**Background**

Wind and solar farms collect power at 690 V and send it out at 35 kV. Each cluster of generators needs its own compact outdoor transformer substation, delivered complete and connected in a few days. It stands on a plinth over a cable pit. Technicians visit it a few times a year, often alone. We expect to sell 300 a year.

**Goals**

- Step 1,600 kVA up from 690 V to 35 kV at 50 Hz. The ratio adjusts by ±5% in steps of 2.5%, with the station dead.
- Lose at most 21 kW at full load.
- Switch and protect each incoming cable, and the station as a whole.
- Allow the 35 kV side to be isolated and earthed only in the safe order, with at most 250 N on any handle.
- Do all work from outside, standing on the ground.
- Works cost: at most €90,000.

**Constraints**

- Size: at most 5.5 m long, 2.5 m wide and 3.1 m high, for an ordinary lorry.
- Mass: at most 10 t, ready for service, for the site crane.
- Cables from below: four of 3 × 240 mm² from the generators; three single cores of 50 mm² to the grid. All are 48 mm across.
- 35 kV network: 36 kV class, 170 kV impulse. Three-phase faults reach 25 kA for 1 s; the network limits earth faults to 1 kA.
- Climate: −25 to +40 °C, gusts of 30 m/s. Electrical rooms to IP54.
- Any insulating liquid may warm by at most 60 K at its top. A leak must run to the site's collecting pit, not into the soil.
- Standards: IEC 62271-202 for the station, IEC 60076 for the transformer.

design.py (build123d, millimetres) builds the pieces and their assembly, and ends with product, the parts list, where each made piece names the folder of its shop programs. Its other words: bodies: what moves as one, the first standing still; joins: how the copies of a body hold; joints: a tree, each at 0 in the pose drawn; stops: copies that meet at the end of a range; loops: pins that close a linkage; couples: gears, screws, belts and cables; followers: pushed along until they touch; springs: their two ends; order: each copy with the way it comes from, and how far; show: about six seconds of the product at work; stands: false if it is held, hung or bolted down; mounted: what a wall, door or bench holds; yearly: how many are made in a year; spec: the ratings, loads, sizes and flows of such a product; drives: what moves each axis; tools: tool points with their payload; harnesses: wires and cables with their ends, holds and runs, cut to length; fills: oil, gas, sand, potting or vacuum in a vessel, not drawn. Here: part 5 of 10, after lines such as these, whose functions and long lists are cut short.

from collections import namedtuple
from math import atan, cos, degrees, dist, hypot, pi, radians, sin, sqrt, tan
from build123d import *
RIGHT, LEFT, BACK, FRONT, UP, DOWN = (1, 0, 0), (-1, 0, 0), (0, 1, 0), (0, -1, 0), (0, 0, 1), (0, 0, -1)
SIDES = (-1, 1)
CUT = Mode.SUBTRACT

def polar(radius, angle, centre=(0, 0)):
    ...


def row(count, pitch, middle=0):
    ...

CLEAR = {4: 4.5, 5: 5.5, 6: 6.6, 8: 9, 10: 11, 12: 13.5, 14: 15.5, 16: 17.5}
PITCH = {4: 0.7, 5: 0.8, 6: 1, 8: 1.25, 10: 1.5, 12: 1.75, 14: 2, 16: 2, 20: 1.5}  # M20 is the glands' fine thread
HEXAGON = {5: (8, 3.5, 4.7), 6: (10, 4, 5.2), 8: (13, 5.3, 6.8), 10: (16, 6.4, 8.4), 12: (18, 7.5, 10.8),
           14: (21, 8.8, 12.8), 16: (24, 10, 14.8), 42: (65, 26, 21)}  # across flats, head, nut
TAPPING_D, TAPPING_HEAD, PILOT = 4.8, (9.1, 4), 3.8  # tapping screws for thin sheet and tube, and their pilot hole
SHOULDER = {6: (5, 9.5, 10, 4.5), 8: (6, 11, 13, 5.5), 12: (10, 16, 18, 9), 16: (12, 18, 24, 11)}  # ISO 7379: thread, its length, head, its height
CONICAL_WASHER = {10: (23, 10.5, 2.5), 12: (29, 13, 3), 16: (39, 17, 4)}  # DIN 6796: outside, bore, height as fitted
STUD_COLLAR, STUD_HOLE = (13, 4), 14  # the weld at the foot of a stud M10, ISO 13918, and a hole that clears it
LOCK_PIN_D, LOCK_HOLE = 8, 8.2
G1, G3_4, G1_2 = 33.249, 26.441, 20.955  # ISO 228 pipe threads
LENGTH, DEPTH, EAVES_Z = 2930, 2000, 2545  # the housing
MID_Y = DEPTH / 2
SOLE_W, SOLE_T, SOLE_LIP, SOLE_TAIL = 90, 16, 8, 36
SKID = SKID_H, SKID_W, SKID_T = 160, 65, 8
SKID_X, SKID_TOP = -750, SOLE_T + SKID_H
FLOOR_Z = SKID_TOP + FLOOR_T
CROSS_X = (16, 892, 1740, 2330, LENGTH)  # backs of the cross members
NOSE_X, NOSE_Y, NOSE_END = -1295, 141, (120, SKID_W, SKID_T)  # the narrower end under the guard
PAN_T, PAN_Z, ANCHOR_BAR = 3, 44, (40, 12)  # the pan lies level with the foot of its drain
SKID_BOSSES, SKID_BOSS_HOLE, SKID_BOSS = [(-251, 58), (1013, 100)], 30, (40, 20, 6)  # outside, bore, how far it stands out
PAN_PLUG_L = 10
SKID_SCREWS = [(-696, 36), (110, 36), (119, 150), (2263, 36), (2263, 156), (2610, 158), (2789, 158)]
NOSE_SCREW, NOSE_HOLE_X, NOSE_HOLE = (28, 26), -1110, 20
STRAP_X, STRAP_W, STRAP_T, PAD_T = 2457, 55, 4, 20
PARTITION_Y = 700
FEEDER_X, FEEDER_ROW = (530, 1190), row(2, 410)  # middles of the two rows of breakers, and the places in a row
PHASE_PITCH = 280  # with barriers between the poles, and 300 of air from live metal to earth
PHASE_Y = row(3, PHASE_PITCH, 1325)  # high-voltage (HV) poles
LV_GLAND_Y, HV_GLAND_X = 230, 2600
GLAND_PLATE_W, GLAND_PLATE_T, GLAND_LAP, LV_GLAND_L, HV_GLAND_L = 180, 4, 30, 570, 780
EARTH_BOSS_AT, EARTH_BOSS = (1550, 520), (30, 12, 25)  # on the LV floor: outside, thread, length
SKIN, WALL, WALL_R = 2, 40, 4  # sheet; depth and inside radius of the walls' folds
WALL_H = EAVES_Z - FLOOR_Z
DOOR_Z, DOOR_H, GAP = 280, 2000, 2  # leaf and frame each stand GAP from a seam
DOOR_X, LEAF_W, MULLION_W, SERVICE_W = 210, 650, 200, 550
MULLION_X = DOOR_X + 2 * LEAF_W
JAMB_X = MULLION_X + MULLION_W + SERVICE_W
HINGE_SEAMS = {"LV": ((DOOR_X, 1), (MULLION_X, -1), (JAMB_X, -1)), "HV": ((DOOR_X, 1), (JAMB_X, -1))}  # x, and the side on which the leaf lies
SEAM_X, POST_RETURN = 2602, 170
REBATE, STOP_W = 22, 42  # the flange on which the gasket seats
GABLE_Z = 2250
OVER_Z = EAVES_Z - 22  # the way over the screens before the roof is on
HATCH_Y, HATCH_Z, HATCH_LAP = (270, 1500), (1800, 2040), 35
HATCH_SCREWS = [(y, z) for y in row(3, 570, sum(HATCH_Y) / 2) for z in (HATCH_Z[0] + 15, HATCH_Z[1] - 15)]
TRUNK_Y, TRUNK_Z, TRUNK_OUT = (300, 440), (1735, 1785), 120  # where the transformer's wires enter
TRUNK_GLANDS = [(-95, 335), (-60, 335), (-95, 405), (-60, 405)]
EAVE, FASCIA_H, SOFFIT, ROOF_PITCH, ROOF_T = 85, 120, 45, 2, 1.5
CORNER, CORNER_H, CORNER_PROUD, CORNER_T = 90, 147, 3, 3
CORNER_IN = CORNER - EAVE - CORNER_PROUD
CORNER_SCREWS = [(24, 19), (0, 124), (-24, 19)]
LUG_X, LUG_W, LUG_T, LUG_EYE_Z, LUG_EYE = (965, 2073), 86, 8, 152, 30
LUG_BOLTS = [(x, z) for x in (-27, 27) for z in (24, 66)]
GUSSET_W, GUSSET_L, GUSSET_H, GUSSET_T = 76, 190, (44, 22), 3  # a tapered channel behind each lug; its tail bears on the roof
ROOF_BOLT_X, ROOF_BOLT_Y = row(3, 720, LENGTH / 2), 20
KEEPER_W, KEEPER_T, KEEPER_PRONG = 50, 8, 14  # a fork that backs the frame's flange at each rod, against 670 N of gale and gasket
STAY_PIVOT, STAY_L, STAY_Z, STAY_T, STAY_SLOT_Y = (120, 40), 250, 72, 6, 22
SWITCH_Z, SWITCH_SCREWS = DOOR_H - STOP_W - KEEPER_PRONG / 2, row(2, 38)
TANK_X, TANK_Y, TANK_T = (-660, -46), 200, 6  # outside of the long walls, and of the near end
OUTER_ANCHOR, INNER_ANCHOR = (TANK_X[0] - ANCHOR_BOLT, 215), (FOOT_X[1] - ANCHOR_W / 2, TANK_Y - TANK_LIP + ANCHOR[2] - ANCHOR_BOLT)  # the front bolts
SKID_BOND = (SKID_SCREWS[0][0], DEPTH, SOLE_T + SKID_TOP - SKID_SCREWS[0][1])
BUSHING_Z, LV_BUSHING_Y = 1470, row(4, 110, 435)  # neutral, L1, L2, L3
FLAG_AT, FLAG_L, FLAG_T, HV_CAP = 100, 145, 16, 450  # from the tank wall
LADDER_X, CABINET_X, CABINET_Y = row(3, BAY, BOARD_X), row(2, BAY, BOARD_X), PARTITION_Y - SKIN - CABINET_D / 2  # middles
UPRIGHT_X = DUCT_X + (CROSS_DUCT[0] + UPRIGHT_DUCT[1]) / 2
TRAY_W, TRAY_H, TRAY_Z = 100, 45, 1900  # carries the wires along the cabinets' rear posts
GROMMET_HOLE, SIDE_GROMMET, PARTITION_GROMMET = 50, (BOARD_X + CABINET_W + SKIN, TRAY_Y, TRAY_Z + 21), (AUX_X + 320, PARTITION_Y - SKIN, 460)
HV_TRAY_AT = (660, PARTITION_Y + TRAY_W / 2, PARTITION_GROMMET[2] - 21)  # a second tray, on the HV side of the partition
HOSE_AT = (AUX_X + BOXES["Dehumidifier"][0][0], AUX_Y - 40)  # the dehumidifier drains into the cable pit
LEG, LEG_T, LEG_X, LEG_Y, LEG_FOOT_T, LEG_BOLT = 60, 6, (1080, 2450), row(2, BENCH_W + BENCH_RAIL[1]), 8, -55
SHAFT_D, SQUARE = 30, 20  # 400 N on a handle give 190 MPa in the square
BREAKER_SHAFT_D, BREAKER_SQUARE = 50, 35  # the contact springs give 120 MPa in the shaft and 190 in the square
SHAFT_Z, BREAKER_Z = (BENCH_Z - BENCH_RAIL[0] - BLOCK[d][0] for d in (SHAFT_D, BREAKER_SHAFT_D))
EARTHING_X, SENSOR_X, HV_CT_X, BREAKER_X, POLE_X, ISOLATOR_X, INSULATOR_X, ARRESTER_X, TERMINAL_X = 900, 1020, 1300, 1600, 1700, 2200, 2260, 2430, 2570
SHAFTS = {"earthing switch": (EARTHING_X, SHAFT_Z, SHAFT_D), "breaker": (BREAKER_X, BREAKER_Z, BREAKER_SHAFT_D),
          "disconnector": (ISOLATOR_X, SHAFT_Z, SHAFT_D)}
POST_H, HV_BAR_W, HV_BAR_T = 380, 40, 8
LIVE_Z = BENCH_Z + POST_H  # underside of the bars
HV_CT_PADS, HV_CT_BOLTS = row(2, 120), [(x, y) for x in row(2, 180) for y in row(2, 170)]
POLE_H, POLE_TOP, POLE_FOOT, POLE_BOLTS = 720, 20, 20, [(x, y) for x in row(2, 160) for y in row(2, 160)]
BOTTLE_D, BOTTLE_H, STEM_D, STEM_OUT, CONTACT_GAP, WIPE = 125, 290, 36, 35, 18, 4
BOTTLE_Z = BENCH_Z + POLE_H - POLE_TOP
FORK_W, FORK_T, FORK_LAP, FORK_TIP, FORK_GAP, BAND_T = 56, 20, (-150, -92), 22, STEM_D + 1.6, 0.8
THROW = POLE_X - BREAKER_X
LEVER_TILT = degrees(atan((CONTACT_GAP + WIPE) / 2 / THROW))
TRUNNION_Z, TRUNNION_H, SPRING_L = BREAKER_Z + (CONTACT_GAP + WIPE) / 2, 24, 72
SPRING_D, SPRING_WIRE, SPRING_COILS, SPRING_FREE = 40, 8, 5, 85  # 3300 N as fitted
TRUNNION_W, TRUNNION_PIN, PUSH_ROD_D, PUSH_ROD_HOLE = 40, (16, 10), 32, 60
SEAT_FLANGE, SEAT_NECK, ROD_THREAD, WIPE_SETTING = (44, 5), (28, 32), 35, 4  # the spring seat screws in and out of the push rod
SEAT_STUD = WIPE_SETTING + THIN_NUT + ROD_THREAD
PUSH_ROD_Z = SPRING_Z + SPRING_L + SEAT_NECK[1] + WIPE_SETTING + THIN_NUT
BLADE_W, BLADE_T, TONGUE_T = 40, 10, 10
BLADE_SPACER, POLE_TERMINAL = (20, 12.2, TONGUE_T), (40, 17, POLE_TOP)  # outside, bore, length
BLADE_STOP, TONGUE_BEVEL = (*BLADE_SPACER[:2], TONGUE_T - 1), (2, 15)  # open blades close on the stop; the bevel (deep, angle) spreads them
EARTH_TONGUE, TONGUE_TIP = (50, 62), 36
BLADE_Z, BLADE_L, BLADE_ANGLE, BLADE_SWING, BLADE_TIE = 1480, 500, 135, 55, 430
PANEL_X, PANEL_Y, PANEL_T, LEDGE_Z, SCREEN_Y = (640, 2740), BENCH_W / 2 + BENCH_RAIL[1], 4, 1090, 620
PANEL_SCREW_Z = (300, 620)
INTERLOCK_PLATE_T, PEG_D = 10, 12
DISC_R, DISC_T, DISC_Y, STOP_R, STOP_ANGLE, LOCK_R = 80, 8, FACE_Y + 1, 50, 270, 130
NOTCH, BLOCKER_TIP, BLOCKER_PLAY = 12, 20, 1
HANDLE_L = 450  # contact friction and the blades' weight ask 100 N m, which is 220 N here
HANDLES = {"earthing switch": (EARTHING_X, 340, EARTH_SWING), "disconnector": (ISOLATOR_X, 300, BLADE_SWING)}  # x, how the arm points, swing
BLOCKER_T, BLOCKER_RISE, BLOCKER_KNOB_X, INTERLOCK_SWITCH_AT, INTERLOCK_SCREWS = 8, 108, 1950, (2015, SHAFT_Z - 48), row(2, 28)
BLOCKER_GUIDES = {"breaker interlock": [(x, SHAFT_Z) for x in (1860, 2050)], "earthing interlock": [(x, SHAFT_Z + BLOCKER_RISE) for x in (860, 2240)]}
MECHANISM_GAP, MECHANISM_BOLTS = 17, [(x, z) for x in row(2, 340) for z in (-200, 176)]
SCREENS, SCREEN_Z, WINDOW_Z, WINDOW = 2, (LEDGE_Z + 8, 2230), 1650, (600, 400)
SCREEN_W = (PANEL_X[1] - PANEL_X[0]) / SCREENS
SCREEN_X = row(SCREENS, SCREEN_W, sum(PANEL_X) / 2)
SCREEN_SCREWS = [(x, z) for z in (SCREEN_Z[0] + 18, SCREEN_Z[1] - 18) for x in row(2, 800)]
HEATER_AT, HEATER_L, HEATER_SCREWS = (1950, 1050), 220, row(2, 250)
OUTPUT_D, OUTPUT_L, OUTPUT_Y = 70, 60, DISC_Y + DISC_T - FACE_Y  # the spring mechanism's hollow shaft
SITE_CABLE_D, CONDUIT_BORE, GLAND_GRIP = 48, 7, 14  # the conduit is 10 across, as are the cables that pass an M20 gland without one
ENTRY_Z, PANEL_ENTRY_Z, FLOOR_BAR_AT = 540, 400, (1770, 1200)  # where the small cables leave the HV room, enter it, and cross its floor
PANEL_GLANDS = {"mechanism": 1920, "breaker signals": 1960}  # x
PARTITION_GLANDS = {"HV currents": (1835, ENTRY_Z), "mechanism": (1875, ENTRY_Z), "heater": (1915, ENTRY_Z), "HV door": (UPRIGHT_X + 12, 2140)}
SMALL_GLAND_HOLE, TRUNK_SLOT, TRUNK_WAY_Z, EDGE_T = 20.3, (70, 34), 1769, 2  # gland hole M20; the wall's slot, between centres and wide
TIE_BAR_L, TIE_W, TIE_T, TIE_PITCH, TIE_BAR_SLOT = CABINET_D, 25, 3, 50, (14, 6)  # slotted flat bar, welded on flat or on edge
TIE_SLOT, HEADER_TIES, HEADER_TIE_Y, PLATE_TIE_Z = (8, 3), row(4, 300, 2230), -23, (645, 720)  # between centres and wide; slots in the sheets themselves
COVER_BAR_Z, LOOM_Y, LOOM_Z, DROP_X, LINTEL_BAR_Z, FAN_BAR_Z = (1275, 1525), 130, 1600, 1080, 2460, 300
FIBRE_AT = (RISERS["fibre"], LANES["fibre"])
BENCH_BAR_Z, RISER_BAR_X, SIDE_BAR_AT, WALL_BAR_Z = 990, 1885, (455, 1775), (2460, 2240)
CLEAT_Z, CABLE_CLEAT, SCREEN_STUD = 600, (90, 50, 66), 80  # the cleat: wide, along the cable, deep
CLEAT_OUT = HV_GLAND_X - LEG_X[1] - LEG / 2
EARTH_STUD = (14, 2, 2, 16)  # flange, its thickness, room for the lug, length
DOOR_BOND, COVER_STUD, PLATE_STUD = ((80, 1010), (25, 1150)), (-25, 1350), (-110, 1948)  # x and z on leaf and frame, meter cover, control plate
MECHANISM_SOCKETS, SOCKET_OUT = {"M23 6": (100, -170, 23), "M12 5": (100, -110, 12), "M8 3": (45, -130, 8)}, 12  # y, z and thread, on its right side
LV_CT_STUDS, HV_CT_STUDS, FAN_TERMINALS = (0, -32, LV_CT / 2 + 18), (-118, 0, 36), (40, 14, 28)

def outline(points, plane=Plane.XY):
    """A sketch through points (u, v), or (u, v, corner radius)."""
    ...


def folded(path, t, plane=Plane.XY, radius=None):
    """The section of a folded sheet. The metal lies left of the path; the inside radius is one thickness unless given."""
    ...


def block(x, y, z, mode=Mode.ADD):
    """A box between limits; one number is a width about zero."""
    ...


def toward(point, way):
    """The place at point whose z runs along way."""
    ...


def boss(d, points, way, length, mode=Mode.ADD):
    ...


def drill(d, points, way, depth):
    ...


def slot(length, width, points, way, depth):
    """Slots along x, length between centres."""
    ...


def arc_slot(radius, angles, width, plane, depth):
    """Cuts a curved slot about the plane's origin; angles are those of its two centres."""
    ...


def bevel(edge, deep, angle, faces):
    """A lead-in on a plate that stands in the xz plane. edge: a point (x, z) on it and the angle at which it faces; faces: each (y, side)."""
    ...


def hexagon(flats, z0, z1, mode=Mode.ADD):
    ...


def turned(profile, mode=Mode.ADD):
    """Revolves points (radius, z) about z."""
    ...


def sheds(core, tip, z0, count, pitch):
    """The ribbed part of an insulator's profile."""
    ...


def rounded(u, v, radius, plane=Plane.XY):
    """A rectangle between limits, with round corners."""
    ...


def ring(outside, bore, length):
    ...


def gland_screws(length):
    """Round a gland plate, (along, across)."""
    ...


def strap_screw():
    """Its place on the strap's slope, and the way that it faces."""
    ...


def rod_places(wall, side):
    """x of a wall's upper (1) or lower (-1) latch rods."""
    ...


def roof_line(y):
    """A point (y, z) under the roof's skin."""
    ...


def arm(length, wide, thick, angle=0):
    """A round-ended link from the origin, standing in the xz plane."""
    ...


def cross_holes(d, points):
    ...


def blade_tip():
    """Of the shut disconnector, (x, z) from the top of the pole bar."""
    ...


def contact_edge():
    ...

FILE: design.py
def make_contact_tongue():
    x, z = blade_tip()
    with BuildPart() as part:
        extrude(outline([(x - 62, 0), (x - 4, 0), (x + TONGUE_TIP, z, 20), (x, z + TONGUE_TIP, 20), (x - 62, z - 26, 20)], Plane.XZ), TONGUE_T / 2, both=True)
        bevel(contact_edge(), *TONGUE_BEVEL, zip(row(2, TONGUE_T), SIDES))
    return part.part


def make_bushing_bar():
    start = TANK_X[1] + HV_CAP
    end = HV_CT_X + HV_CT_PADS[0] - start
    with BuildPart() as part:
        extrude(folded([(0, BUSHING_Z - LIVE_Z + 22), (0, 0), (end + 25, 0)], HV_BAR_T, Plane.XZ, 10), HV_BAR_W / 2, both=True)
        drill(CLEAR[12], [(0, 0, BUSHING_Z - LIVE_Z)], RIGHT, HV_BAR_T)
        drill(CLEAR[12], [(SENSOR_X - start, 0, 0), (end, 0, 0)], UP, HV_BAR_T)
    return part.part


def make_breaker_bar():
    first = HV_CT_X + HV_CT_PADS[1] - POLE_X
    with BuildPart() as part:
        extrude(rounded((first - 25, FORK_LAP[1]), row(2, HV_BAR_W), 12), HV_BAR_T, UP)
        drill(CLEAR[12], [(first, 0, 0)], UP, HV_BAR_T)
    return part.part


def make_pole_bar():
    with BuildPart() as part:
        extrude(rounded((-25, 148), row(2, HV_BAR_W), 12), HV_BAR_T, UP)
        drill(CLEAR[16], [(0, 0, 0)], UP, HV_BAR_T)
    return part.part


def make_cable_bar():
    end = TERMINAL_X - ISOLATOR_X
    with BuildPart() as part:
        extrude(folded([(-32, 0), (end, 0), (end, -70)], HV_BAR_T, Plane.XZ, 10), HV_BAR_W / 2, both=True)
        drill(CLEAR[12], [(x - ISOLATOR_X, 0, 0) for x in (INSULATOR_X, ARRESTER_X)], UP, HV_BAR_T)
        drill(CLEAR[12], [(end, 0, -48)], RIGHT, HV_BAR_T)  # for a lug M12
    return part.part


def hv_post(core, tip, count):
    turned([(0, 0), (core + 12, 0), (core + 12, 25), (core, 35), *sheds(core, tip, 60, count, 290 / count), (core, POST_H - 20), (24, POST_H), (0, POST_H)])


def tapped_post(core, tip, count):
    with BuildPart() as part:
        hv_post(core, tip, count)
        drill(12, [(0, 0, 0), (0, 0, POST_H - 25)], UP, 25)
    return part.part


def make_voltage_sensor():
    return tapped_post(32, 55, 10)


def make_surge_arrester():
    return tapped_post(28, 58, 10)


def make_post_insulator():
    return tapped_post(30, 55, 10)


def make_hv_current_transformer():
    with BuildPart() as part:
        block(220, 200, (0, 10))
        extrude(rounded((-105, 105), (-62, 62), 25), POST_H - 12, UP)
        block((HV_CT_STUDS[0] - 8, 0), 40, (10, HV_CT_STUDS[2]))  # S1 and S2
        for z in row(6, 40, 230):
            extrude(rounded((-125, 125), (-82, 82), 45, Plane.XY.offset(z)), 8, UP)
        drill(CLEAR[12], [(x, y, 0) for x, y in HV_CT_BOLTS], UP, 10)
        drill(CLEAR[12], [(x, 0, POST_H) for x in HV_CT_PADS], DOWN, 20)  # room for the bolts' tips
    return part.part


def make_hv_current_transformer_pads():
    with BuildPart() as part:
        for x in HV_CT_PADS:
            block(row(2, 60, x), HV_BAR_W, (POST_H - 12, POST_H))
            drill(12, [(x, 0, POST_H)], DOWN, 12)
    return part.part


def make_breaker_pole():
    bore, window = BOTTLE_D / 2 + 0.5, POST_H + HV_BAR_T
    with BuildPart() as part:
        turned([(0, 0), (78, 0), *sheds(78, 100, 85, 7, 40), *sheds(78, 100, 470, 6, 42), (78, POLE_H, 15), (0, POLE_H)])
        extrude(rounded((-100, 100), (-100, 100), 20), POLE_FOOT, UP)
        turned([(0, 0), (bore + 4, 0), (bore, POLE_H - POLE_TOP), (20.5, POLE_H - POLE_TOP), (20.5, POLE_H), (0, POLE_H)], CUT)
        block((-100, 0), FORK_W + 0.2, (window, window + FORK_T + 0.2), CUT)
        drill(CLEAR[12], [(x, y, 0) for x, y in POLE_BOLTS], UP, POLE_FOOT)
    return part.part


def make_vacuum_bottle():
    with BuildPart() as part:
        boss(0.6 * BOTTLE_D, [(0, 0, 0)], UP, 8)
        boss(BOTTLE_D, [(0, 0, 8)], UP, BOTTLE_H - 8)
        drill(16, [(0, 0, 0)], UP, 25)
        drill(STEM_D + 0.2, [(0, 0, BOTTLE_H)], DOWN, 40)
    return part.part


def make_vacuum_bottle_stem():
    with BuildPart() as part:
        boss(STEM_D, [(0, 0, BOTTLE_H - 40)], UP, 40 + STEM_OUT)
        drill(16, [(0, 0, BOTTLE_H + STEM_OUT)], DOWN, 25)
    return part.part


def make_pole_terminal():
    return ring(*POLE_TERMINAL)


def make_sliding_contact():
    with BuildPart() as part:  # a fork round the moving stem
        extrude(rounded((FORK_LAP[0], FORK_TIP), row(2, FORK_W), 5), FORK_T, UP)
        slot(2 * FORK_TIP, FORK_GAP, [(FORK_TIP, 0, 0)], UP, FORK_T)
    return part.part


def make_contact_band():
    with BuildPart() as part:  # sprung louvres that line the fork, drawn pressed from 1.2 to 0.8
        with BuildSketch(Plane.XY.offset(1.25)):
            with Locations((FORK_TIP, 0)):
                SlotCenterToCenter(2 * FORK_TIP, FORK_GAP)
                SlotCenterToCenter(2 * FORK_TIP, FORK_GAP - 2 * BAND_T + 0.04, mode=CUT)
        extrude(amount=17.5)
        block((FORK_TIP - 6, 4 * FORK_TIP), FORK_W, (0, FORK_T), CUT)
    return part.part


def make_push_rod():
    length = BOTTLE_Z - BOTTLE_H - STEM_OUT - PUSH_ROD_Z
    with BuildPart() as part:
        boss(PUSH_ROD_D, [(0, 0, 0)], UP, length)
        for z, way in ((0, UP), (length, DOWN)):
            drill(16, [(0, 0, z)], way, ROD_THREAD + WIPE_SETTING + 8)
    return part.part


def make_spring_seat():
    (flange, thick), (neck, high) = SEAT_FLANGE, SEAT_NECK
    with BuildPart() as part:
        turned([(0, 0), (flange / 2, 0), (flange / 2, thick), (neck / 2, thick), (neck / 2, high), (6.5, high), (6.5, high + 3), (8, high + 3),
                (8, high + SEAT_STUD - 1.5), (6.5, high + SEAT_STUD), (0, high + SEAT_STUD)])
        drill(12, [(0, 0, 0)], UP, 25)
    return part.part


def make_contact_spring():
    return ring(SPRING_D, SPRING_D - 2 * SPRING_WIRE, SPRING_L)


def make_trunnion():
    with BuildPart() as part:
        block(TRUNNION_W, TRUNNION_W, TRUNNION_H)
        for side in SIDES:
            boss(TRUNNION_PIN[0], [(0, side * TRUNNION_W / 2, 0)], (0, side, 0), TRUNNION_PIN[1])
        drill(16.1, [(0, 0, -TRUNNION_H / 2)], UP, TRUNNION_H)
    return part.part


def make_breaker_lever():
    with BuildPart() as part:
        arm(THROW - 8, BREAKER_SHAFT_D + 26, 8)
        cross_holes(BREAKER_SHAFT_D + 0.3, [(0, 0)])
        slot(40, TRUNNION_PIN[0] + 0.2, [(THROW + 18, -4, 0)], BACK, 8)
    return part.part


def make_spring_mechanism():
    with BuildPart() as part:  # y from the operating panel's face
        extrude(rounded((-200, 200), (-230, 195), 12, Plane.XZ.offset(-MECHANISM_GAP)), 140, BACK)
        boss(30, [(x, 0, z) for x, z in MECHANISM_BOLTS], BACK, MECHANISM_GAP)
        boss(28, [(x, MECHANISM_GAP + 140, 90) for x in (40, 100)], BACK, 5)  # on, off
        block((30, 110), row(2, 6, MECHANISM_GAP + 140), (0, 40), CUT)  # position flag
        for y, z, d in MECHANISM_SOCKETS.values():
            boss(d, [(200, y, z)], RIGHT, SOCKET_OUT)
            drill(d - 2, [(200 + SOCKET_OUT, y, z)], LEFT, 3)
        drill(10, [(x, 0, z) for x, z in MECHANISM_BOLTS], BACK, 22)
        drill(OUTPUT_D + 0.1, [(0, 0, 0)], BACK, OUTPUT_Y + OUTPUT_L + 0.1)
    return part.part


def make_mechanism_output():
    with BuildPart() as part:
        boss(OUTPUT_D, [(0, OUTPUT_Y, 0)], BACK, OUTPUT_L)
        block(BREAKER_SQUARE + 0.06, (0, 50), BREAKER_SQUARE + 0.06, CUT)
    return part.part


def locking_disc(notches, square):
    boss(2 * DISC_R, [(0, -DISC_T / 2, 0)], BACK, DISC_T)
    block(square + 0.1, DISC_T, square + 0.1, CUT)
    with Locations(*[Rot(0, -angle, 0) * Pos(DISC_R, 0) for angle in notches]):
        Box(2 * NOTCH, DISC_T, BLOCKER_TIP + 2 * BLOCKER_PLAY, mode=CUT)


def switch_handle(name, notches):
    _, angle, swing = HANDLES[name]
    with BuildPart() as part:
        arm(HANDLE_L, 44, DISC_T, angle)
        locking_disc(notches, SQUARE)
        cross_holes(8, [polar(HANDLE_L, angle)])
        cross_holes(LOCK_HOLE, [polar(LOCK_R, angle)])
        arc_slot(STOP_R, (STOP_ANGLE, STOP_ANGLE + swing), PEG_D + 0.2, Plane.XZ.offset(-DISC_T / 2), DISC_T)  # the stop screw runs here
    return part.part


def make_earthing_handle():
    return switch_handle("earthing switch", [180])


def make_disconnector_handle():
    return switch_handle("disconnector", [180, BLADE_SWING])


def make_breaker_disc():
    with BuildPart() as part:
        locking_disc([2 * LEVER_TILT], BREAKER_SQUARE)
    return part.part


def blocking_bar(name, points):
    """It lies in the notch of one disc until the other disc's notch lets it out; the origin is its knob."""
    height = BLOCKER_GUIDES[name][0][1] - SHAFT_Z
    with BuildPart() as part:
        extrude(outline([(x - BLOCKER_KNOB_X, z - height) for x, z in points], Plane.XZ), BLOCKER_T, BACK)
        slot(NOTCH, PEG_D + 0.2, [(x + NOTCH / 2 - BLOCKER_KNOB_X, 0, 0) for x, _ in BLOCKER_GUIDES[name]], BACK, BLOCKER_T)
        drill(8, [(0, 0, 0)], BACK, BLOCKER_T)
    return part.part


def make_breaker_blocking_bar():
    left, right, tip = BREAKER_X + DISC_R + BLOCKER_PLAY, ISOLATOR_X - DISC_R + NOTCH - BLOCKER_PLAY, BLOCKER_TIP / 2
    under, over = row(2, BLOCKER_TIP, BREAKER_Z - SHAFT_Z)
    tab = INTERLOCK_SWITCH_AT[0] - 10  # stands 2 from the switch
    return blocking_bar("breaker interlock", [(left, over), (left + 25, over), (left + 60, 18), (right - 35, 18), (right - 25, tip), (right, tip),
                                              (right, -tip), (right - 25, -tip), (right - 35, -18), (tab, -18), (tab, -62), (tab - 20, -62),
                                              (tab - 20, under), (left, under)])


def make_earthing_blocking_bar():
    left, right, tip = EARTHING_X - DISC_R + NOTCH - BLOCKER_PLAY, ISOLATOR_X + DISC_R + BLOCKER_PLAY, BLOCKER_TIP / 2
    under, over = row(2, 40, BLOCKER_RISE)
    return blocking_bar("earthing interlock", [(left, -tip), (left, tip), (left - 30, tip), (left - 30, under), (right + 30, under), (right + 30, tip),
                                               (right, tip), (right, -tip), (right + 65, -tip), (right + 65, over), (left - 65, over), (left - 65, -tip)])


def make_interlock_switch():
    with BuildPart() as part:  # senses that the blocking bar is out of the breaker's disc
        block(16, (0, 8), 40)
        drill(CLEAR[4], [(0, 0, z) for z in INTERLOCK_SCREWS], BACK, 8)
    return part.part


def make_knob():
    with BuildPart() as part:
        turned([(0, -DISC_T), (4, -DISC_T), (4, 0), (9, 0), (14, 70, 6), (0, 70)])
    return part.part


def interlock_holes(origin, thick, peg):
    """For the shafts, the spring mechanism's bolts, and the stop and guide screws; origin is the piece's (x, z)."""
    pegs = [polar(STOP_R, STOP_ANGLE, (x, SHAFT_Z)) for x, _, _ in HANDLES.values()] + [p for guides in BLOCKER_GUIDES.values() for p in guides]
    holes = [(d + 4, [(x, z)]) for x, z, d in SHAFTS.values()] + [(CLEAR[10], [(BREAKER_X + x, BREAKER_Z + z) for x, z in MECHANISM_BOLTS]), (peg, pegs)]
    for d, spots in holes:
        drill(d, [(x - origin[0], 0, z - origin[1]) for x, z in spots], BACK, thick)


def make_operating_panel():
    out, high = SCREEN_Y - PANEL_Y, LEDGE_Z - FLOOR_Z
    with BuildPart() as part:
        extrude(folded([(PANEL_T, 0), (PANEL_T, high), (out, high), (out, high + 45)], PANEL_T, Plane.YZ), PANEL_X[1] - PANEL_X[0], RIGHT)
        interlock_holes((PANEL_X[0], FLOOR_Z), PANEL_T, CLEAR[12])
        drill(20, [(x - PANEL_X[0], 0, PANEL_ENTRY_Z - FLOOR_Z) for x in PANEL_GLANDS.values()], BACK, PANEL_T)  # tapped for glands M20 x 1.5
        drill(CLEAR[6], [(x - PANEL_X[0], 0, z - FLOOR_Z) for x in LEG_X for z in PANEL_SCREW_Z], BACK, PANEL_T)
        drill(4, [(x + u - PANEL_X[0], out, z - FLOOR_Z) for x in SCREEN_X for u, z in SCREEN_SCREWS[:2]], FRONT, PANEL_T)
    return part.part


def make_interlock_plate():
    with BuildPart() as part:  # z from the hand shafts
        extrude(rounded((EARTHING_X - 90, ISOLATOR_X + 100), (-150, 135), 15, Plane.XZ), INTERLOCK_PLATE_T, BACK)
        extrude(rounded(row(2, 400, BREAKER_X), (-240, 184), 15, Plane.XZ), INTERLOCK_PLATE_T, BACK)
        interlock_holes((0, SHAFT_Z), INTERLOCK_PLATE_T, SHOULDER[PEG_D][0])
        cross_holes(LOCK_HOLE, [polar(LOCK_R, angle - turn, (x, 0)) for x, angle, swing in HANDLES.values() for turn in (0, swing)])
        cross_holes(4, [(INTERLOCK_SWITCH_AT[0], INTERLOCK_SWITCH_AT[1] + z - SHAFT_Z) for z in INTERLOCK_SCREWS])
    return part.part


def make_screen_cheek():
    wall, top = DEPTH - SKIN - PHASE_Y[1] - PANEL_Y, EAVES_Z - FLOOR_Z - 35
    ledge, face = LEDGE_Z - FLOOR_Z + PANEL_T, SCREEN_Y - PANEL_Y - 12
    with BuildPart() as part:
        extrude(outline([(0, 2 * SKIN), (wall, 2 * SKIN), (wall, top), (face, top), (face, ledge), (0, ledge)], Plane.YZ), SKIN / 2, both=True)
        extrude(folded([(-SKIN / 2, WALL), (-SKIN / 2, 0), (25, 0)], SKIN, Plane.XZ.offset(-10)), wall - WALL - 15, BACK)  # its foot
    return part.part


def make_screen_header():
    low = SCREEN_Z[1] - 36
    high = EAVES_Z - 40 - low
    with BuildPart() as part:
        extrude(folded([(0, 0), (0, high), (-WALL, high)], PANEL_T, Plane.YZ), PANEL_X[1] - PANEL_X[0], RIGHT)
        drill(4, [(x + u - PANEL_X[0], 0, z - low) for x in SCREEN_X for u, z in SCREEN_SCREWS[2:]], FRONT, PANEL_T)
        slot(TIE_SLOT[0], PANEL_T, [(x - PANEL_X[0], HEADER_TIE_Y, high) for x in HEADER_TIES], DOWN, PANEL_T)  # for cable ties
    return part.part


def make_hv_screen():
    with BuildPart() as part:
        extrude(rounded(row(2, SCREEN_W - 2), (0, SCREEN_Z[1] - SCREEN_Z[0]), 3, Plane.XZ), SKIN, BACK)
        extrude(rounded(row(2, WINDOW[0]), row(2, WINDOW[1], WINDOW_Z - SCREEN_Z[0]), 15, Plane.XZ), SKIN, BACK, mode=CUT)
        drill(CLEAR[4], [(x, 0, z - SCREEN_Z[0]) for x, z in SCREEN_SCREWS], BACK, SKIN)
    return part.part


def make_room_heater():
    with BuildPart() as part:
        block(HEATER_L + 50, 30, (0, 3))
        block(HEATER_L, 20, (0, 45))
        block(HEATER_L, 70, (40, 52))
        for y in row(6, 13.5):  # fins
            block(HEATER_L, row(2, 2.5, y), (52, 90))
        drill(CLEAR[6], [(x, 0, 0) for x in HEATER_SCREWS], UP, 3)
    return part.part


def make_screen_window():
    with BuildPart() as part:
        extrude(rounded(row(2, WINDOW[0] + 40), row(2, WINDOW[1] + 40), 20, Plane.XZ), 2, BACK)
    return part.part


# ================================================================ pieces: what holds the wiring
def make_tie_bar():
    with BuildPart() as part:
        extrude(rounded(row(2, TIE_BAR_L), row(2, TIE_W), 3), TIE_T, UP)
        slot(*TIE_BAR_SLOT, [(x, 0, 0) for x in row(TIE_BAR_L // TIE_PITCH, TIE_PITCH)[1:-1]], UP, TIE_T)
    return part.part


def make_cable_cleat():
    wide, long, deep = CABLE_CLEAT
    with BuildPart() as part:  # stand-off, both halves and their bolts are drawn as one
        extrude(rounded(row(2, long), row(2, long), 6), CLEAT_OUT, UP)
        extrude(rounded(row(2, wide), row(2, deep, CLEAT_OUT), 4, Plane.XZ), long / 2, both=True)
        drill(SITE_CABLE_D, [(0, -long / 2, CLEAT_OUT)], BACK, long)
        boss(HEXAGON[8][0], [(x, 0, CLEAT_OUT + deep / 2) for x in row(2, wide - 24)], UP, HEXAGON[8][1])
        drill(12, [(0, 0, 0)], UP, 20)
    return part.part


def make_earth_stud():
    flange, thick, lug, length = EARTH_STUD
    with BuildPart() as part:  # stud and nut are drawn as one
        boss(flange, [(0, 0, 0)], UP, thick)
        boss(6, [(0, 0, 0)], UP, length)
        hexagon(HEXAGON[6][0], thick + lug, thick + lug + HEXAGON[6][2])
    return part.part


def make_slot_grommet():
    length, wide = TRUNK_SLOT
    with BuildPart() as part:
        for across, z in ((wide + 6, -EDGE_T), (wide, 0), (wide + 6, SKIN)):
            with BuildSketch(Plane.XY.offset(z)):
                SlotCenterToCenter(length, across)
            extrude(amount=EDGE_T)
        slot(length, wide - 2 * EDGE_T, [(0, 0, -EDGE_T)], UP, SKIN + 2 * EDGE_T)
    return part.part


# ================================================================ how it goes together
PIECES, PLACES, BODIES = {}, {}, {"frame": []}
WIRED, STAGES = {}, {}  # by their purpose: the copies that hold or end wires, and those after which a harness is laid
JOINS, JOINTS, STOPS, LOOPS, COUPLES, FOLLOWERS, SPRINGS, DRIVES, HARNESSES, MATES = ([] for _ in range(10))
STEEL, SHEET_STEEL, GALVANISED, COPPER = "mild steel S235", "steel DC01", "galvanised steel DX51D", "copper ETP"
STRONG_STEEL = "structural steel S355"
GREY, BLACK, ZINC = "#b0b3b2 paint", "#232425 paint", "zinc steel"
HALF_TURN = Pos(LENGTH, DEPTH) * Rot(0, 0, 180)  # the rear wall is the front wall turned round
WALLS = {"LV": Location(), "HV": HALF_TURN}


def made(material, finish, *names, **more):
    for name in names:
        PIECES[name] = {"folder": name.lower().replace(" ", "_"), "material": material, "finish": finish, **more}


def bought(name, sold_as, material, finish, grams, *threads, **more):
    PIECES[name] = {"bought": sold_as, "material": material, "finish": finish, "grams": grams, **more}
    if threads:
        PIECES[name]["threads"] = list(threads)


def thread(d, start, way, length, pitch=None, male=False):
    return {"male": male, "d": d, "pitch": pitch or PITCH[d], "from": start, "to": tuple(Vector(start) + Vector(way) * length)}

class Group:
    """Pieces that are put together in order. Places and ways are given in the group's own frame, which lies at `at`."""

    def __init__(self, name, at=Location(), body="frame"):
        self.name, self.at, self.body, self.steps = name, at, body, []

    def point(self, p):
        return tuple((self.at * Pos(*p)).position)

    def way(self, v):
        return tuple(round(b - a, 6) for a, b in zip(self.point((0, 0, 0)), self.point(v)))

    def put(self, piece, places, body=None, **joins):
        """Enters copies and gives their names. A join names one partner for all, or a list with one for each."""
        known, names = PLACES.setdefault(piece, []), []
        for place in places if isinstance(places, list) else [places]:
            known.append(self.at * (place if isinstance(place, Location) else Pos(*place)))
            names.append(f"{piece}-{len(known)}")
        BODIES.setdefault(body or self.body, []).extend(names)
        for how, partners in joins.items():
            JOINS.extend([name, partners if isinstance(partners, str) else partners[k], how] for k, name in enumerate(names))
        return names if isinstance(places, list) else names[0]

    def step(self, names, way, travel):
        """way: where it comes from, or a list of straight moves from its place outward."""
        entry = {"put": list(names) if isinstance(names, list) else [names]}
        if self.steps:
            entry |= {"path": [self.way(v) for v in way]} if isinstance(way, list) else {"from": self.way(way), "travel": travel}
        self.steps.append(entry)

    def reached_by(self, *moves):
        """The last step's way goes on outward with these moves."""
        entry = self.steps[-1]
        entry["path"] = [tuple(Vector(entry.pop("from")) * entry.pop("travel")), *[self.way(v) for v in moves]]

    def fit(self, piece, places, way=UP, travel=100, body=None, **joins):
        names = self.put(piece, places, body, **joins)
        self.step(names, way, travel)
        return names

    def fit_each(self, piece, places, way=UP, travel=100, **joins):
        return [self.fit(piece, place, way, travel, **joins) for place in places]

    def unit(self, parts, place, way=UP, travel=100):
        """The parts of one bought unit, as {piece: body}."""
        names = [self.put(piece, place, body) for piece, body in parts.items()]
        self.step(names, way, travel)
        return names

    def take(self, group, way=UP, travel=100):
        self.steps.append({"group": group.name, "steps": group.steps})
        self.step("@" + group.name, way, travel)

    def standard(self, piece, standard, points, way, travel, body=None, **joins):
        PIECES.setdefault(piece, {"bought": standard})
        return self.fit(piece, [toward(p, way) for p in points], way, travel, body, **joins)

    def screws(self, d, length, points, way, body=None):
        return self.standard(f"Screw M{d}x{length}", f"ISO7045 M{d}x{length}", points, way, length + 2, body)

    def tapping_screws(self, length, points, way):
        size = f"{TAPPING_D}x{length}"
        return self.standard(f"Tapping screw {size}", f"TAPPING {size}", points, way, length + 2)

    def nuts(self, d, points, way, travel=20, body=None, **joins):
        return self.standard(f"Nut M{d}", f"ISO4032 M{d}", points, way, travel, body, **joins)

    def bolts(self, d, length, points, way, grip=None, sprung=False, body=None):
        """Bolts whose heads face way; with grip they get nuts, which on conductors are sprung."""
        names = self.standard(f"Bolt M{d}x{length}", f"ISO4017 M{d}x{length}", points, way, length + 2, body)
        if grip:
            back = tuple(-Vector(way))
            seats = [Vector(p) + Vector(back) * grip for p in points]
            if sprung:
                self.fit("Sprung nut", [toward(p, back) for p in seats], back, length - grip + 2, body)
            else:
                self.nuts(d, seats, back, length - grip + 2, body)
        return names

    def sprung_bolts(self, d, length, points, way):
        """For conductors and laminate, which settle."""
        name = f"Sprung bolt M{d}x{length}"
        bought(name, f"hexagon bolt M{d} x {length}, 8.8, with conical spring washer DIN 6796, drawn pressed flat", "steel", ZINC,
               round(d * d * (length + 3 * d) / 175), thread(d, (0, 0, 0), DOWN, length - CONICAL_WASHER[d][2], male=True))
        return self.fit(name, [toward(p, way) for p in points], way, length + 2)

    def studs(self, d, length, points, way, on):
        name = f"Weld stud M{d}x{length}"
        bought(name, f"weld stud M{d} x {length}, ISO 13918, steel 4.8", STEEL, ZINC, round(d * d * length / 180, 1),
               thread(d, (0, 0, length), DOWN, length - STUD_COLLAR[1], male=True))
        self.fit(name, [toward(p, way) for p in points], way, 20, weld=on)

    def tie_bar(self, purpose, point, along, out, *partners, on_edge=False):
        """point: the middle of the face or edge that is welded on."""
        plane = Plane(point, x_dir=along, z_dir=Vector(along).cross(Vector(out)) if on_edge else out)
        WIRED[purpose] = self.fit("Tie bar", plane.location * Pos(0, on_edge * TIE_W / 2, -on_edge * TIE_T / 2), out, 40)
        JOINS.extend([WIRED[purpose], partner, "weld"] for partner in partners)
        return WIRED[purpose]

    def earth_stud(self, purpose, point, way, on):
        """Welded on before painting, and capped meanwhile, so that its flange and thread stay bare."""
        WIRED[purpose] = self.fit("Earth stud", toward(point, way), way, 20, weld=on)

    def gland(self, purpose, point, way):
        WIRED[purpose] = self.fit("Wire gland", toward(point, way), way, 20)

    def stage(self, name):
        STAGES[name] = self.steps[-1]["put"][0]

    def pivots(self, d, length, points, way, body=None):
        name, (size, reach, _, _) = f"Shoulder screw {d}x{length}", SHOULDER[d]
        bought(name, f"shoulder screw {d} x {length}, M{size}, ISO 7379, 12.9", "alloy steel 12.9", ZINC, round(d * d * (length + 18) / 160, 1),
               thread(size, (0, 0, 0), DOWN, reach, male=True))
        return self.fit(name, [toward(p, way) for p in points], way, length + reach + 2, body)


def joint(name, kind, on, at, axis, limits=None, **more):
    """A joint that moves the body of the same name."""
    JOINTS.append({"name": name, "type": kind, "on": on, "moves": name, "at": at, "axis": axis, **({"range": limits} if limits else {}), **more})


def stop(name, value, *between):
    STOPS.append({"joint": name, "at": value, "between": list(between)})


bought("Sprung nut", "hexagon nut M12 with conical spring washer DIN 6796, drawn pressed flat", "spring steel", ZINC, 29,
       thread(12, (0, 0, CONICAL_WASHER[12][2]), UP, HEXAGON[12][2]))
# Threads in the tank, on the HV bench, and in the latches and stays are set with thread locker; the hatch, the gland plates, the rivets
# and the hinges are bedded in sealant. Neither is drawn, nor are plain washers or the seals that come with bought units
station = Group("station")

# ---------------------------------------------------------------- skid and walls: MIG welded, painted afterwards
made(STEEL, BLACK, "Skid sole", "Skid side", "Skid cross member", "Skid boss", "Skid gusset", "Nose sole", "Nose side", "Nose end",
     "Nose cheek", "Tank drip pan", "Earth pad", "Earth wedge", "LV floor", "HV floor", "Cabinet anchor bar", "Bench anchor bar",
     "Earth boss", "Rear skid side", "Tank bearer", "Bearer sole", "Pan drain")
bought("Pan plug", "hexagon socket pipe plug G1/2, DIN 906", "steel", "blackened steel", 19, thread(G1_2, (0, 0, 0), DOWN, PAN_PLUG_L, 1.814, True))
made(STEEL, "#f2b010 paint", "Earth strap")
made("aluminium 5052-H32", "aluminium", "LV gland plate", "HV gland plate")
made(SHEET_STEEL, GREY, "Hinge post", "Wide post", "Jamb panel", "Lintel", "Sill", "Mullion", "End panel", "Middle end panel",
     "LV throat panel", "HV throat panel", "Gable panel", "Hatch", "Wire trunk hood", "Partition", "Plain partition")
made(STEEL, GREY, "Wire trunk", "Wire tie bar", "Stay bracket", "Sill keeper", "Lintel keeper")
bought("Power gland", f"nylon gland for a power cable of {SITE_CABLE_D}, thread M63 x 1.5, IP68", "pa6", "light grey", 143,
       thread(63, (0, 0, 0), DOWN, 15, 1.5, True))
bought("Grommet", "snap-in nylon grommet for a hole of 50", "pa6", "black plastic", 5)
bought("Gland locknut", "gland locknut M63 x 1.5, nylon", "pa6", "light grey", 21, thread(63, (0, 0, 0), UP, 10, 1.5))
bought("Wire gland", "cable gland M20 x 1.5, cable 6 to 12 mm, nylon, IP68", "pa6", "dark grey plastic", 12, thread(20, (0, 0, 0), DOWN, 8, 1.5, True))


def fit_bearer(name, place, bolt, way):
    """A cross member under the tank, with a welded nut for each anchor."""
    bearer = Group(name)
    member = bearer.fit("Tank bearer", place)
    bearer.nuts(16, [(bolt[0], y, SKID_TOP - SKID_T) for y in (bolt[1], DEPTH - bolt[1])], DOWN, weld=member)
    station.take(bearer, way)
    return member


def build_skid():
    flipped = Pos(0, 0, SKID_H) * Rot(180, 0, 0)
    sole_y = SOLE_W / 2 - SOLE_LIP
    front = station.fit("Skid side", (SKID_X, 0, SOLE_T))
    across = [Pos(x, MID_Y, SOLE_T) * Rot(0, 0, 180) for x in CROSS_X]
    inner = fit_bearer("inner bearer", across[0], INNER_ANCHOR, BACK)
    members = [inner, *station.fit("Skid cross member", across[1:], BACK, weld=front)]
    pan = station.fit("Tank drip pan", (SKID_X, MID_Y, PAN_Z), LEFT, 800)
    end = fit_bearer("outer bearer", (SKID_X, MID_Y, SOLE_T), OUTER_ANCHOR, LEFT)
    rear = station.fit("Rear skid side", Pos(SKID_X, DEPTH, SOLE_T) * flipped, BACK)
    JOINS.extend([front, member, "weld"] for member in (end, inner))
    JOINS.extend([rear, member, "weld"] for member in [end, *members])
    JOINS.extend([pan, member, "weld"] for member in (front, end, rear, inner))
    soles = station.fit("Skid sole", [(SKID_X, y, 0) for y in (sole_y, DEPTH - sole_y)], DOWN, weld=[front, rear])
    station.fit("Skid gusset", [(LENGTH, y, SOLE_T) for y in (0, DEPTH - SKID_T)], RIGHT, weld=soles)
    station.fit("Bearer sole", [(x, MID_Y, 0) for x in (SKID_X + SOLE_W / 2, CROSS_X[0] - SKID_W / 2)], DOWN, weld=[end, inner])
    drain, plain = [toward((x, 0, z), FRONT) for x, z in SKID_BOSSES]
    station.fit("Pan drain", drain, FRONT, weld=front)
    station.fit("Skid boss", plain, FRONT, weld=front)
    sides = station.fit("Nose side", [Pos(NOSE_X + SKID_W, NOSE_Y, SOLE_T), Pos(NOSE_X + SKID_W, DEPTH - NOSE_Y, SOLE_T) * flipped], LEFT, weld=end)
    cheeks = station.fit("Nose cheek", [(NOSE_X, y, SOLE_T) for y in (NOSE_Y, DEPTH - NOSE_Y - SKID_T)], LEFT, weld=sides)
    JOINS.append([station.fit("Nose end", (NOSE_X, MID_Y, SOLE_T), LEFT, weld=cheeks[0]), cheeks[1], "weld"])
    station.fit("Nose sole", [(NOSE_X, y, 0) for y in (NOSE_Y + sole_y, DEPTH - NOSE_Y - sole_y)], DOWN, weld=sides)
    wedge = station.fit("Earth wedge", (STRAP_X, 0, 0), FRONT, weld=front)
    station.fit("Earth pad", (STRAP_X + STRAP_W, 0, 0), FRONT, weld=wedge)
    floors = [station.fit("LV floor", (0, 0, SKID_TOP), weld=front), station.fit("HV floor", (0, PARTITION_Y, SKID_TOP), weld=rear)]
    JOINS.extend([floor, member, "weld"] for floor in floors for member in members)
    station.fit("Cabinet anchor bar", [(x, CABINET_Y, SKID_TOP) for x in LADDER_X[::2]], DOWN, weld=floors[0])
    station.fit("Bench anchor bar", [(x + LEG_BOLT, PHASE_Y[1], SKID_TOP) for x in LEG_X], DOWN, weld=floors[1])
    station.fit("Earth boss", (*EARTH_BOSS_AT, FLOOR_Z), weld=floors[0])
    station.fit("Earth strap", (STRAP_X, 0, 0), FRONT, weld=wedge)
    return floors


def build_walls(floors):
    posts = []
    for (side, at), floor in zip(WALLS.items(), floors):
        wall = Group(f"{side} wall", at)
        post = wall.fit("Hinge post", (0, 0, FLOOR_Z), weld=floor)
        sill = wall.fit("Sill", (DOOR_X, 0, DOOR_Z), RIGHT, weld=post)
        lintel = wall.fit("Lintel", (DOOR_X, 0, DOOR_Z + DOOR_H), RIGHT, weld=post)
        if side == "LV":
            JOINS.append([wall.fit("Mullion", (MULLION_X, 0, DOOR_Z), FRONT, weld=sill), lintel, "weld"])
        jamb = wall.fit("Jamb panel", (JAMB_X, 0, FLOOR_Z), RIGHT, weld=floor)
        wide = wall.fit("Wide post", (SEAM_X, 0, FLOOR_Z), RIGHT, weld=jamb)
        JOINS.extend([a, b, "weld"] for a, b in ((lintel, jamb), (sill, jamb), (sill, floor), (wide, floor)))
        brackets = wall.fit("Stay bracket", [(x + hand * STAY_PIVOT[0], 0, DOOR_Z + STAY_Z) for x, hand in HINGE_SEAMS[side]], BACK, weld=sill)
        wall.fit("Sill keeper", [(x, REBATE + SKIN, DOOR_Z + STOP_W) for x in rod_places(side, -1)], BACK, weld=sill)
        wall.fit("Lintel keeper", [(x, REBATE + SKIN, DOOR_Z + DOOR_H - STOP_W) for x in rod_places(side, 1)], BACK, weld=lintel)
        JOINS.extend([bracket, floor, "weld"] for bracket in brackets)
        if side == "LV":
            wall.tie_bar("lintel bar", (sum(rod_places(side, 1)) / 2, SKIN, LINTEL_BAR_Z), RIGHT, BACK, lintel, on_edge=True)
        for x, hand in HINGE_SEAMS[side]:
            wall.earth_stud(f"{side} frame stud {x}", (x + hand * DOOR_BOND[1][0], REBATE + SKIN, DOOR_Z + DOOR_BOND[1][1]), BACK,
                            {DOOR_X: post, MULLION_X: "Mullion-1", JAMB_X: jamb}[x])
        station.take(wall)
        posts.append((post, wide))
    (front_left, front_right), (rear_right, rear_left) = posts
    right, left = Rot(0, 0, 90), Rot(0, 0, -90)
    ends = station.fit("End panel", [Pos(LENGTH, y, FLOOR_Z) * right for y in (POST_RETURN, DEPTH - PARTITION_Y)], RIGHT, weld=[front_right, rear_right])
    middle = station.fit("Middle end panel", Pos(LENGTH, PARTITION_Y, FLOOR_Z) * right, RIGHT, weld=floors[1])
    low = station.fit("LV throat panel", Pos(0, PARTITION_Y, FLOOR_Z) * left, LEFT, weld=front_left)
    high = station.fit("HV throat panel", Pos(0, DEPTH - POST_RETURN, FLOOR_Z) * left, LEFT, weld=rear_left)
    gable = station.fit("Gable panel", Pos(0, DEPTH - POST_RETURN, GABLE_Z) * left, LEFT, weld=front_left)
    first = station.fit("Plain partition", (WALL, PARTITION_Y - SKIN, FLOOR_Z), UP, WALL_H, weld=floors[1])
    second = station.fit("Partition", (LENGTH / 2, PARTITION_Y - SKIN, FLOOR_Z), UP, WALL_H, weld=floors[1])
    JOINS.extend([a, b, "weld"] for a, b in ((middle, ends[0]), (middle, ends[1]), (low, high), (gable, high), (gable, rear_left), (high, floors[1]),
                                            (first, low), (first, second), (second, ends[0])))
    JOINS.append([station.fit("Wire tray", HV_TRAY_AT, BACK, weld=first), second, "weld"])
    trunk = station.fit("Wire trunk", (0, TRUNK_Y[0], TRUNK_Z[0]), LEFT, weld=low)
    station.fit("Wire trunk hood", (0, TRUNK_Y[0], TRUNK_Z[0]), LEFT, 150, weld=trunk)
    station.fit("Wire tie bar", (-26, TRUNK_Y[0], TRUNK_Z[0]), FRONT, weld=trunk)
    station.tie_bar("floor bar", (*FLOOR_BAR_AT, FLOOR_Z), FRONT, UP, floors[1], on_edge=True)
    station.tie_bar("riser bar", (RISER_BAR_X, PARTITION_Y + TRAY_W, FLOOR_Z + TIE_BAR_L / 2), UP, BACK, "Wire tray-1", on_edge=True)
    station.tie_bar("wall bar", (LENGTH - WALL, DEPTH - (POST_RETURN + PARTITION_Y) / 2, WALL_BAR_Z[0]), FRONT, LEFT, ends[1])
    station.tie_bar("corner bar", (LENGTH - SKIN, PARTITION_Y + 220, WALL_BAR_Z[1] - 60), DOWN, LEFT, middle, on_edge=True)
    station.tie_bar("partition bar", (UPRIGHT_X + TIE_BAR_L / 2, PARTITION_Y, WALL_BAR_Z[1]), LEFT, BACK, second, on_edge=True)


def dress_shell():
    """What is screwed to the painted shell."""
    station.bolts(8, 12, [(x, 0, z) for x, z in SKID_SCREWS] + [(NOSE_X + NOSE_SCREW[0], NOSE_Y, SOLE_T + NOSE_SCREW[1])], FRONT)
    PIECES["Bolt M8x12"]["finish"] = "blackened steel"
    WIRED["skid bolt"], = station.bolts(8, 12, [SKID_BOND], BACK)  # earth bolts; the faces under them are masked, and greased after wiring
    WIRED["boss bolt"], = station.sprung_bolts(12, 25, [(*EARTH_BOSS_AT, FLOOR_Z + EARTH_BOSS[2])], UP)
    WIRED["HV floor bolts"] = station.sprung_bolts(12, 25, [(x + LEG_BOLT, PHASE_Y[1], FLOOR_Z) for x in LEG_X], UP)
    station.screws(6, 10, [strap_screw()[0] + Vector(STRAP_X, 0, 0)], tuple(strap_screw()[1]))
    station.fit("Pan plug", toward((SKID_BOSSES[0][0], 2 - SKID_BOSS[2], SKID_BOSSES[0][1]), FRONT), FRONT, 20)
    station.fit("Grommet", toward(PARTITION_GROMMET, FRONT), FRONT, snap="Partition-1")
    WIRED["trunk glands"] = station.fit("Wire gland", [toward((x, y, TRUNK_Z[0]), DOWN) for x, y in TRUNK_GLANDS], DOWN, 20)
    station.fit("Slot grommet", toward((0, sum(TRUNK_Y) / 2, sum(TRUNK_Z) / 2), RIGHT), RIGHT, 20, snap="LV throat panel-1")
    for name, (x, z) in PARTITION_GLANDS.items():
        station.gland(f"{name} gland", (x, PARTITION_Y - SKIN, z), FRONT)
    station.fit("Small locknut", [toward((x, PARTITION_Y, z), BACK) for x, z in PARTITION_GLANDS.values()], BACK, 60)
    station.reached_by((0, 0, WALL_H))
    for side, at in WALLS.items():
        wall = Group(side, at * Pos(0, REBATE + SKIN, DOOR_Z + SWITCH_Z))
        station.fit("Door switch", [wall.at * Pos(x, KEEPER_T) for x in rod_places(side, 1)], DOWN, 200)
        station.screws(4, 12, [wall.point((x + u, 0, 0)) for x in rod_places(side, 1) for u in SWITCH_SCREWS], wall.way(FRONT))
    station.stage("shell")
    station.gland("hose gland", (*HOSE_AT, FLOOR_Z), UP)
    station.gland("fibre gland", (*FIBRE_AT, FLOOR_Z), UP)
    plates = [("LV gland plate", Pos(x, LV_GLAND_Y, FLOOR_Z), LV_GLAND_L, FEEDER_ROW) for x in FEEDER_X]
    plates.append(("HV gland plate", Pos(HV_GLAND_X, PHASE_Y[1], FLOOR_Z) * Rot(0, 0, 90), HV_GLAND_L, row(3, PHASE_PITCH)))
    for k, (piece, at, length, glands) in enumerate(plates):
        entry = Group(f"cable entry {k + 1}", at)
        entry.fit(piece, (0, 0, 0))
        entry.fit("Power gland", [(u, 0, GLAND_PLATE_T) for u in glands])
        entry.fit("Gland locknut", [toward((u, 0, 0), DOWN) for u in glands], DOWN)
        station.take(entry)
        station.screws(6, 10, [entry.point((u, v, GLAND_PLATE_T)) for u, v in gland_screws(length)], UP)


# ---------------------------------------------------------------- roof
made(SHEET_STEEL, GREY, "Front fascia", "Rear fascia", "Gable fascia", "Rafter", "Roof skin", "Ceiling")
made(STEEL, GREY, "Roof corner", "Rear roof corner", "Roof corner cap", "Roof lug", "Roof lug backing", "Roof lug gusset", "Roof anchor plate")
bought("Roof foam", "flame-retardant PIR insulation core, 50 thick, cut to size", "foam", "#d9cf9a plastic", 9200)


def build_roof():
    roof = Group("roof", Pos(0, 0, EAVES_Z))
    both, inset = [Location(), HALF_TURN], CORNER_IN - CORNER / 2
    corners = [at * Pos(x, inset, CORNER_T) for at in both for x in (inset, LENGTH - inset)]
    front = roof.fit("Front fascia", (0, 0, 0))
    gables = roof.fit("Gable fascia", both, BACK, weld=front)
    rear = roof.fit("Rear fascia", HALF_TURN, BACK, weld=gables[0])
    tubes = roof.fit("Roof corner", corners[:2], UP, 200, weld=front) + roof.fit("Rear roof corner", corners[2:], UP, 200, weld=rear)
    JOINS.extend([tube, gables[k], "weld"] for tube, k in zip(tubes, (0, 1, 1, 0)))
    roof.fit("Roof corner cap", [at * Pos(0, 0, -CORNER_T) for at in corners], DOWN, weld=tubes)
    roof.fit("Roof corner cap", [at * Pos(0, 0, CORNER_H - 2 * CORNER_T) for at in corners], weld=tubes)
    eaves = ((front, -EAVE, ROOF_BOLT_Y, 1), (rear, DEPTH + EAVE, DEPTH - ROOF_BOLT_Y, -1))
    for fascia, face, bolt_y, inward in eaves:
        roof.fit("Roof lug backing", [Pos(x, face + inward * SKIN) * Rot(0, 0, 90 - 90 * inward) for x in LUG_X], (0, inward, 0), weld=fascia)
        roof.fit("Roof anchor plate", (0, bolt_y, SKIN), UP, 20, weld=fascia)
    ceilings = roof.fit_each("Ceiling", [at * Pos(0, 0, SKIN) for at in both], UP, 200, weld=front)
    JOINS.extend([ceiling, rear, "weld"] for ceiling in ceilings)
    JOINS.append([roof.fit("Roof foam", (0, 0, SKIN + ROOF_T), UP, 200, glue=ceilings[0]), ceilings[1], "glue"])
    for x in (LUG_X[0], LENGTH / 2, LUG_X[1]):  # swung in under the fascias' top flanges
        JOINS.append([roof.fit("Rafter", (x, 0, 0), UP, 200, weld=front), rear, "weld"])
        roof.steps[-1]["turn"] = {"at": roof.point((x, MID_Y, 0)), "axis": UP, "angle": 18}
    for at, gable in zip(both, gables):
        skin = roof.fit("Roof skin", at, weld=gable)
        JOINS.extend([skin, fascia, "weld"] for fascia in (front, rear))
    JOINS.append(["Roof skin-1", "Roof skin-2", "weld"])
    for fascia, face, _, inward in eaves:
        for x in LUG_X:
            lug = Group(f"lug at {x}, {face}", Pos(x, face, EAVES_Z) * Rot(0, 0, 90 - 90 * inward))
            plate = lug.fit("Roof lug", (0, 0, 0))
            lug.fit("Roof lug gusset", (0, 0, roof_line(GUSSET_L - EAVE)[1] + ROOF_T), BACK, weld=plate)
            roof.take(lug, (0, -inward, 0), 200)
        roof.bolts(10, 20, [(x + u, face - inward * LUG_T, z) for x in LUG_X for u, z in LUG_BOLTS], (0, -inward, 0))
    # the corners are welded, and these screws only fill their holes
    roof.screws(6, 10, [(at * Pos(x, -CORNER / 2, z)).position for at in corners[:2] for x, z in CORNER_SCREWS], FRONT)
    station.take(roof)
    for (_, _, y, inward), x in [(eave, x) for eave in eaves for x in ROOF_BOLT_X]:  # from inside; the hatch is the last to be shut
        station.bolts(10, 20, [(x, y, EAVES_Z - SKIN)], DOWN)
        station.reached_by((0, sum(HATCH_Y) / 2 - inward * 385 - y, 0), (200 - x, 0, 0), (0, 0, sum(HATCH_Z) / 2 - OVER_Z), (-330, 0, 0))
    station.fit("Hatch", (0, HATCH_Y[0], HATCH_Z[0]), [(-10, 0, 0), (0, 0, 100), (-100, 0, 0)])
    station.tapping_screws(13, [(-3, y, z) for y, z in HATCH_SCREWS], LEFT)


# ---------------------------------------------------------------- doors
made(SHEET_STEEL, GREY, "LV left leaf", "LV right leaf", "Service leaf", "HV left leaf", "HV right leaf", "Astragal", "Rod guide", "Stay rail",
     "Left stay rail")
made(STEEL, GREY, "Door stiffener", "Filter pad")
made(STEEL, ZINC, "Latch cam", "Stay arm")
made(STRONG_STEEL, ZINC, "Upper latch rod", "Lower latch rod")
made(GALVANISED, ZINC, "Large filter frame", "Small filter frame")
made("felt", "#3a3a3a plastic", "Large filter mat", "Small filter mat")
made("aluminium 5052-H32", "white paint", "Number plate")
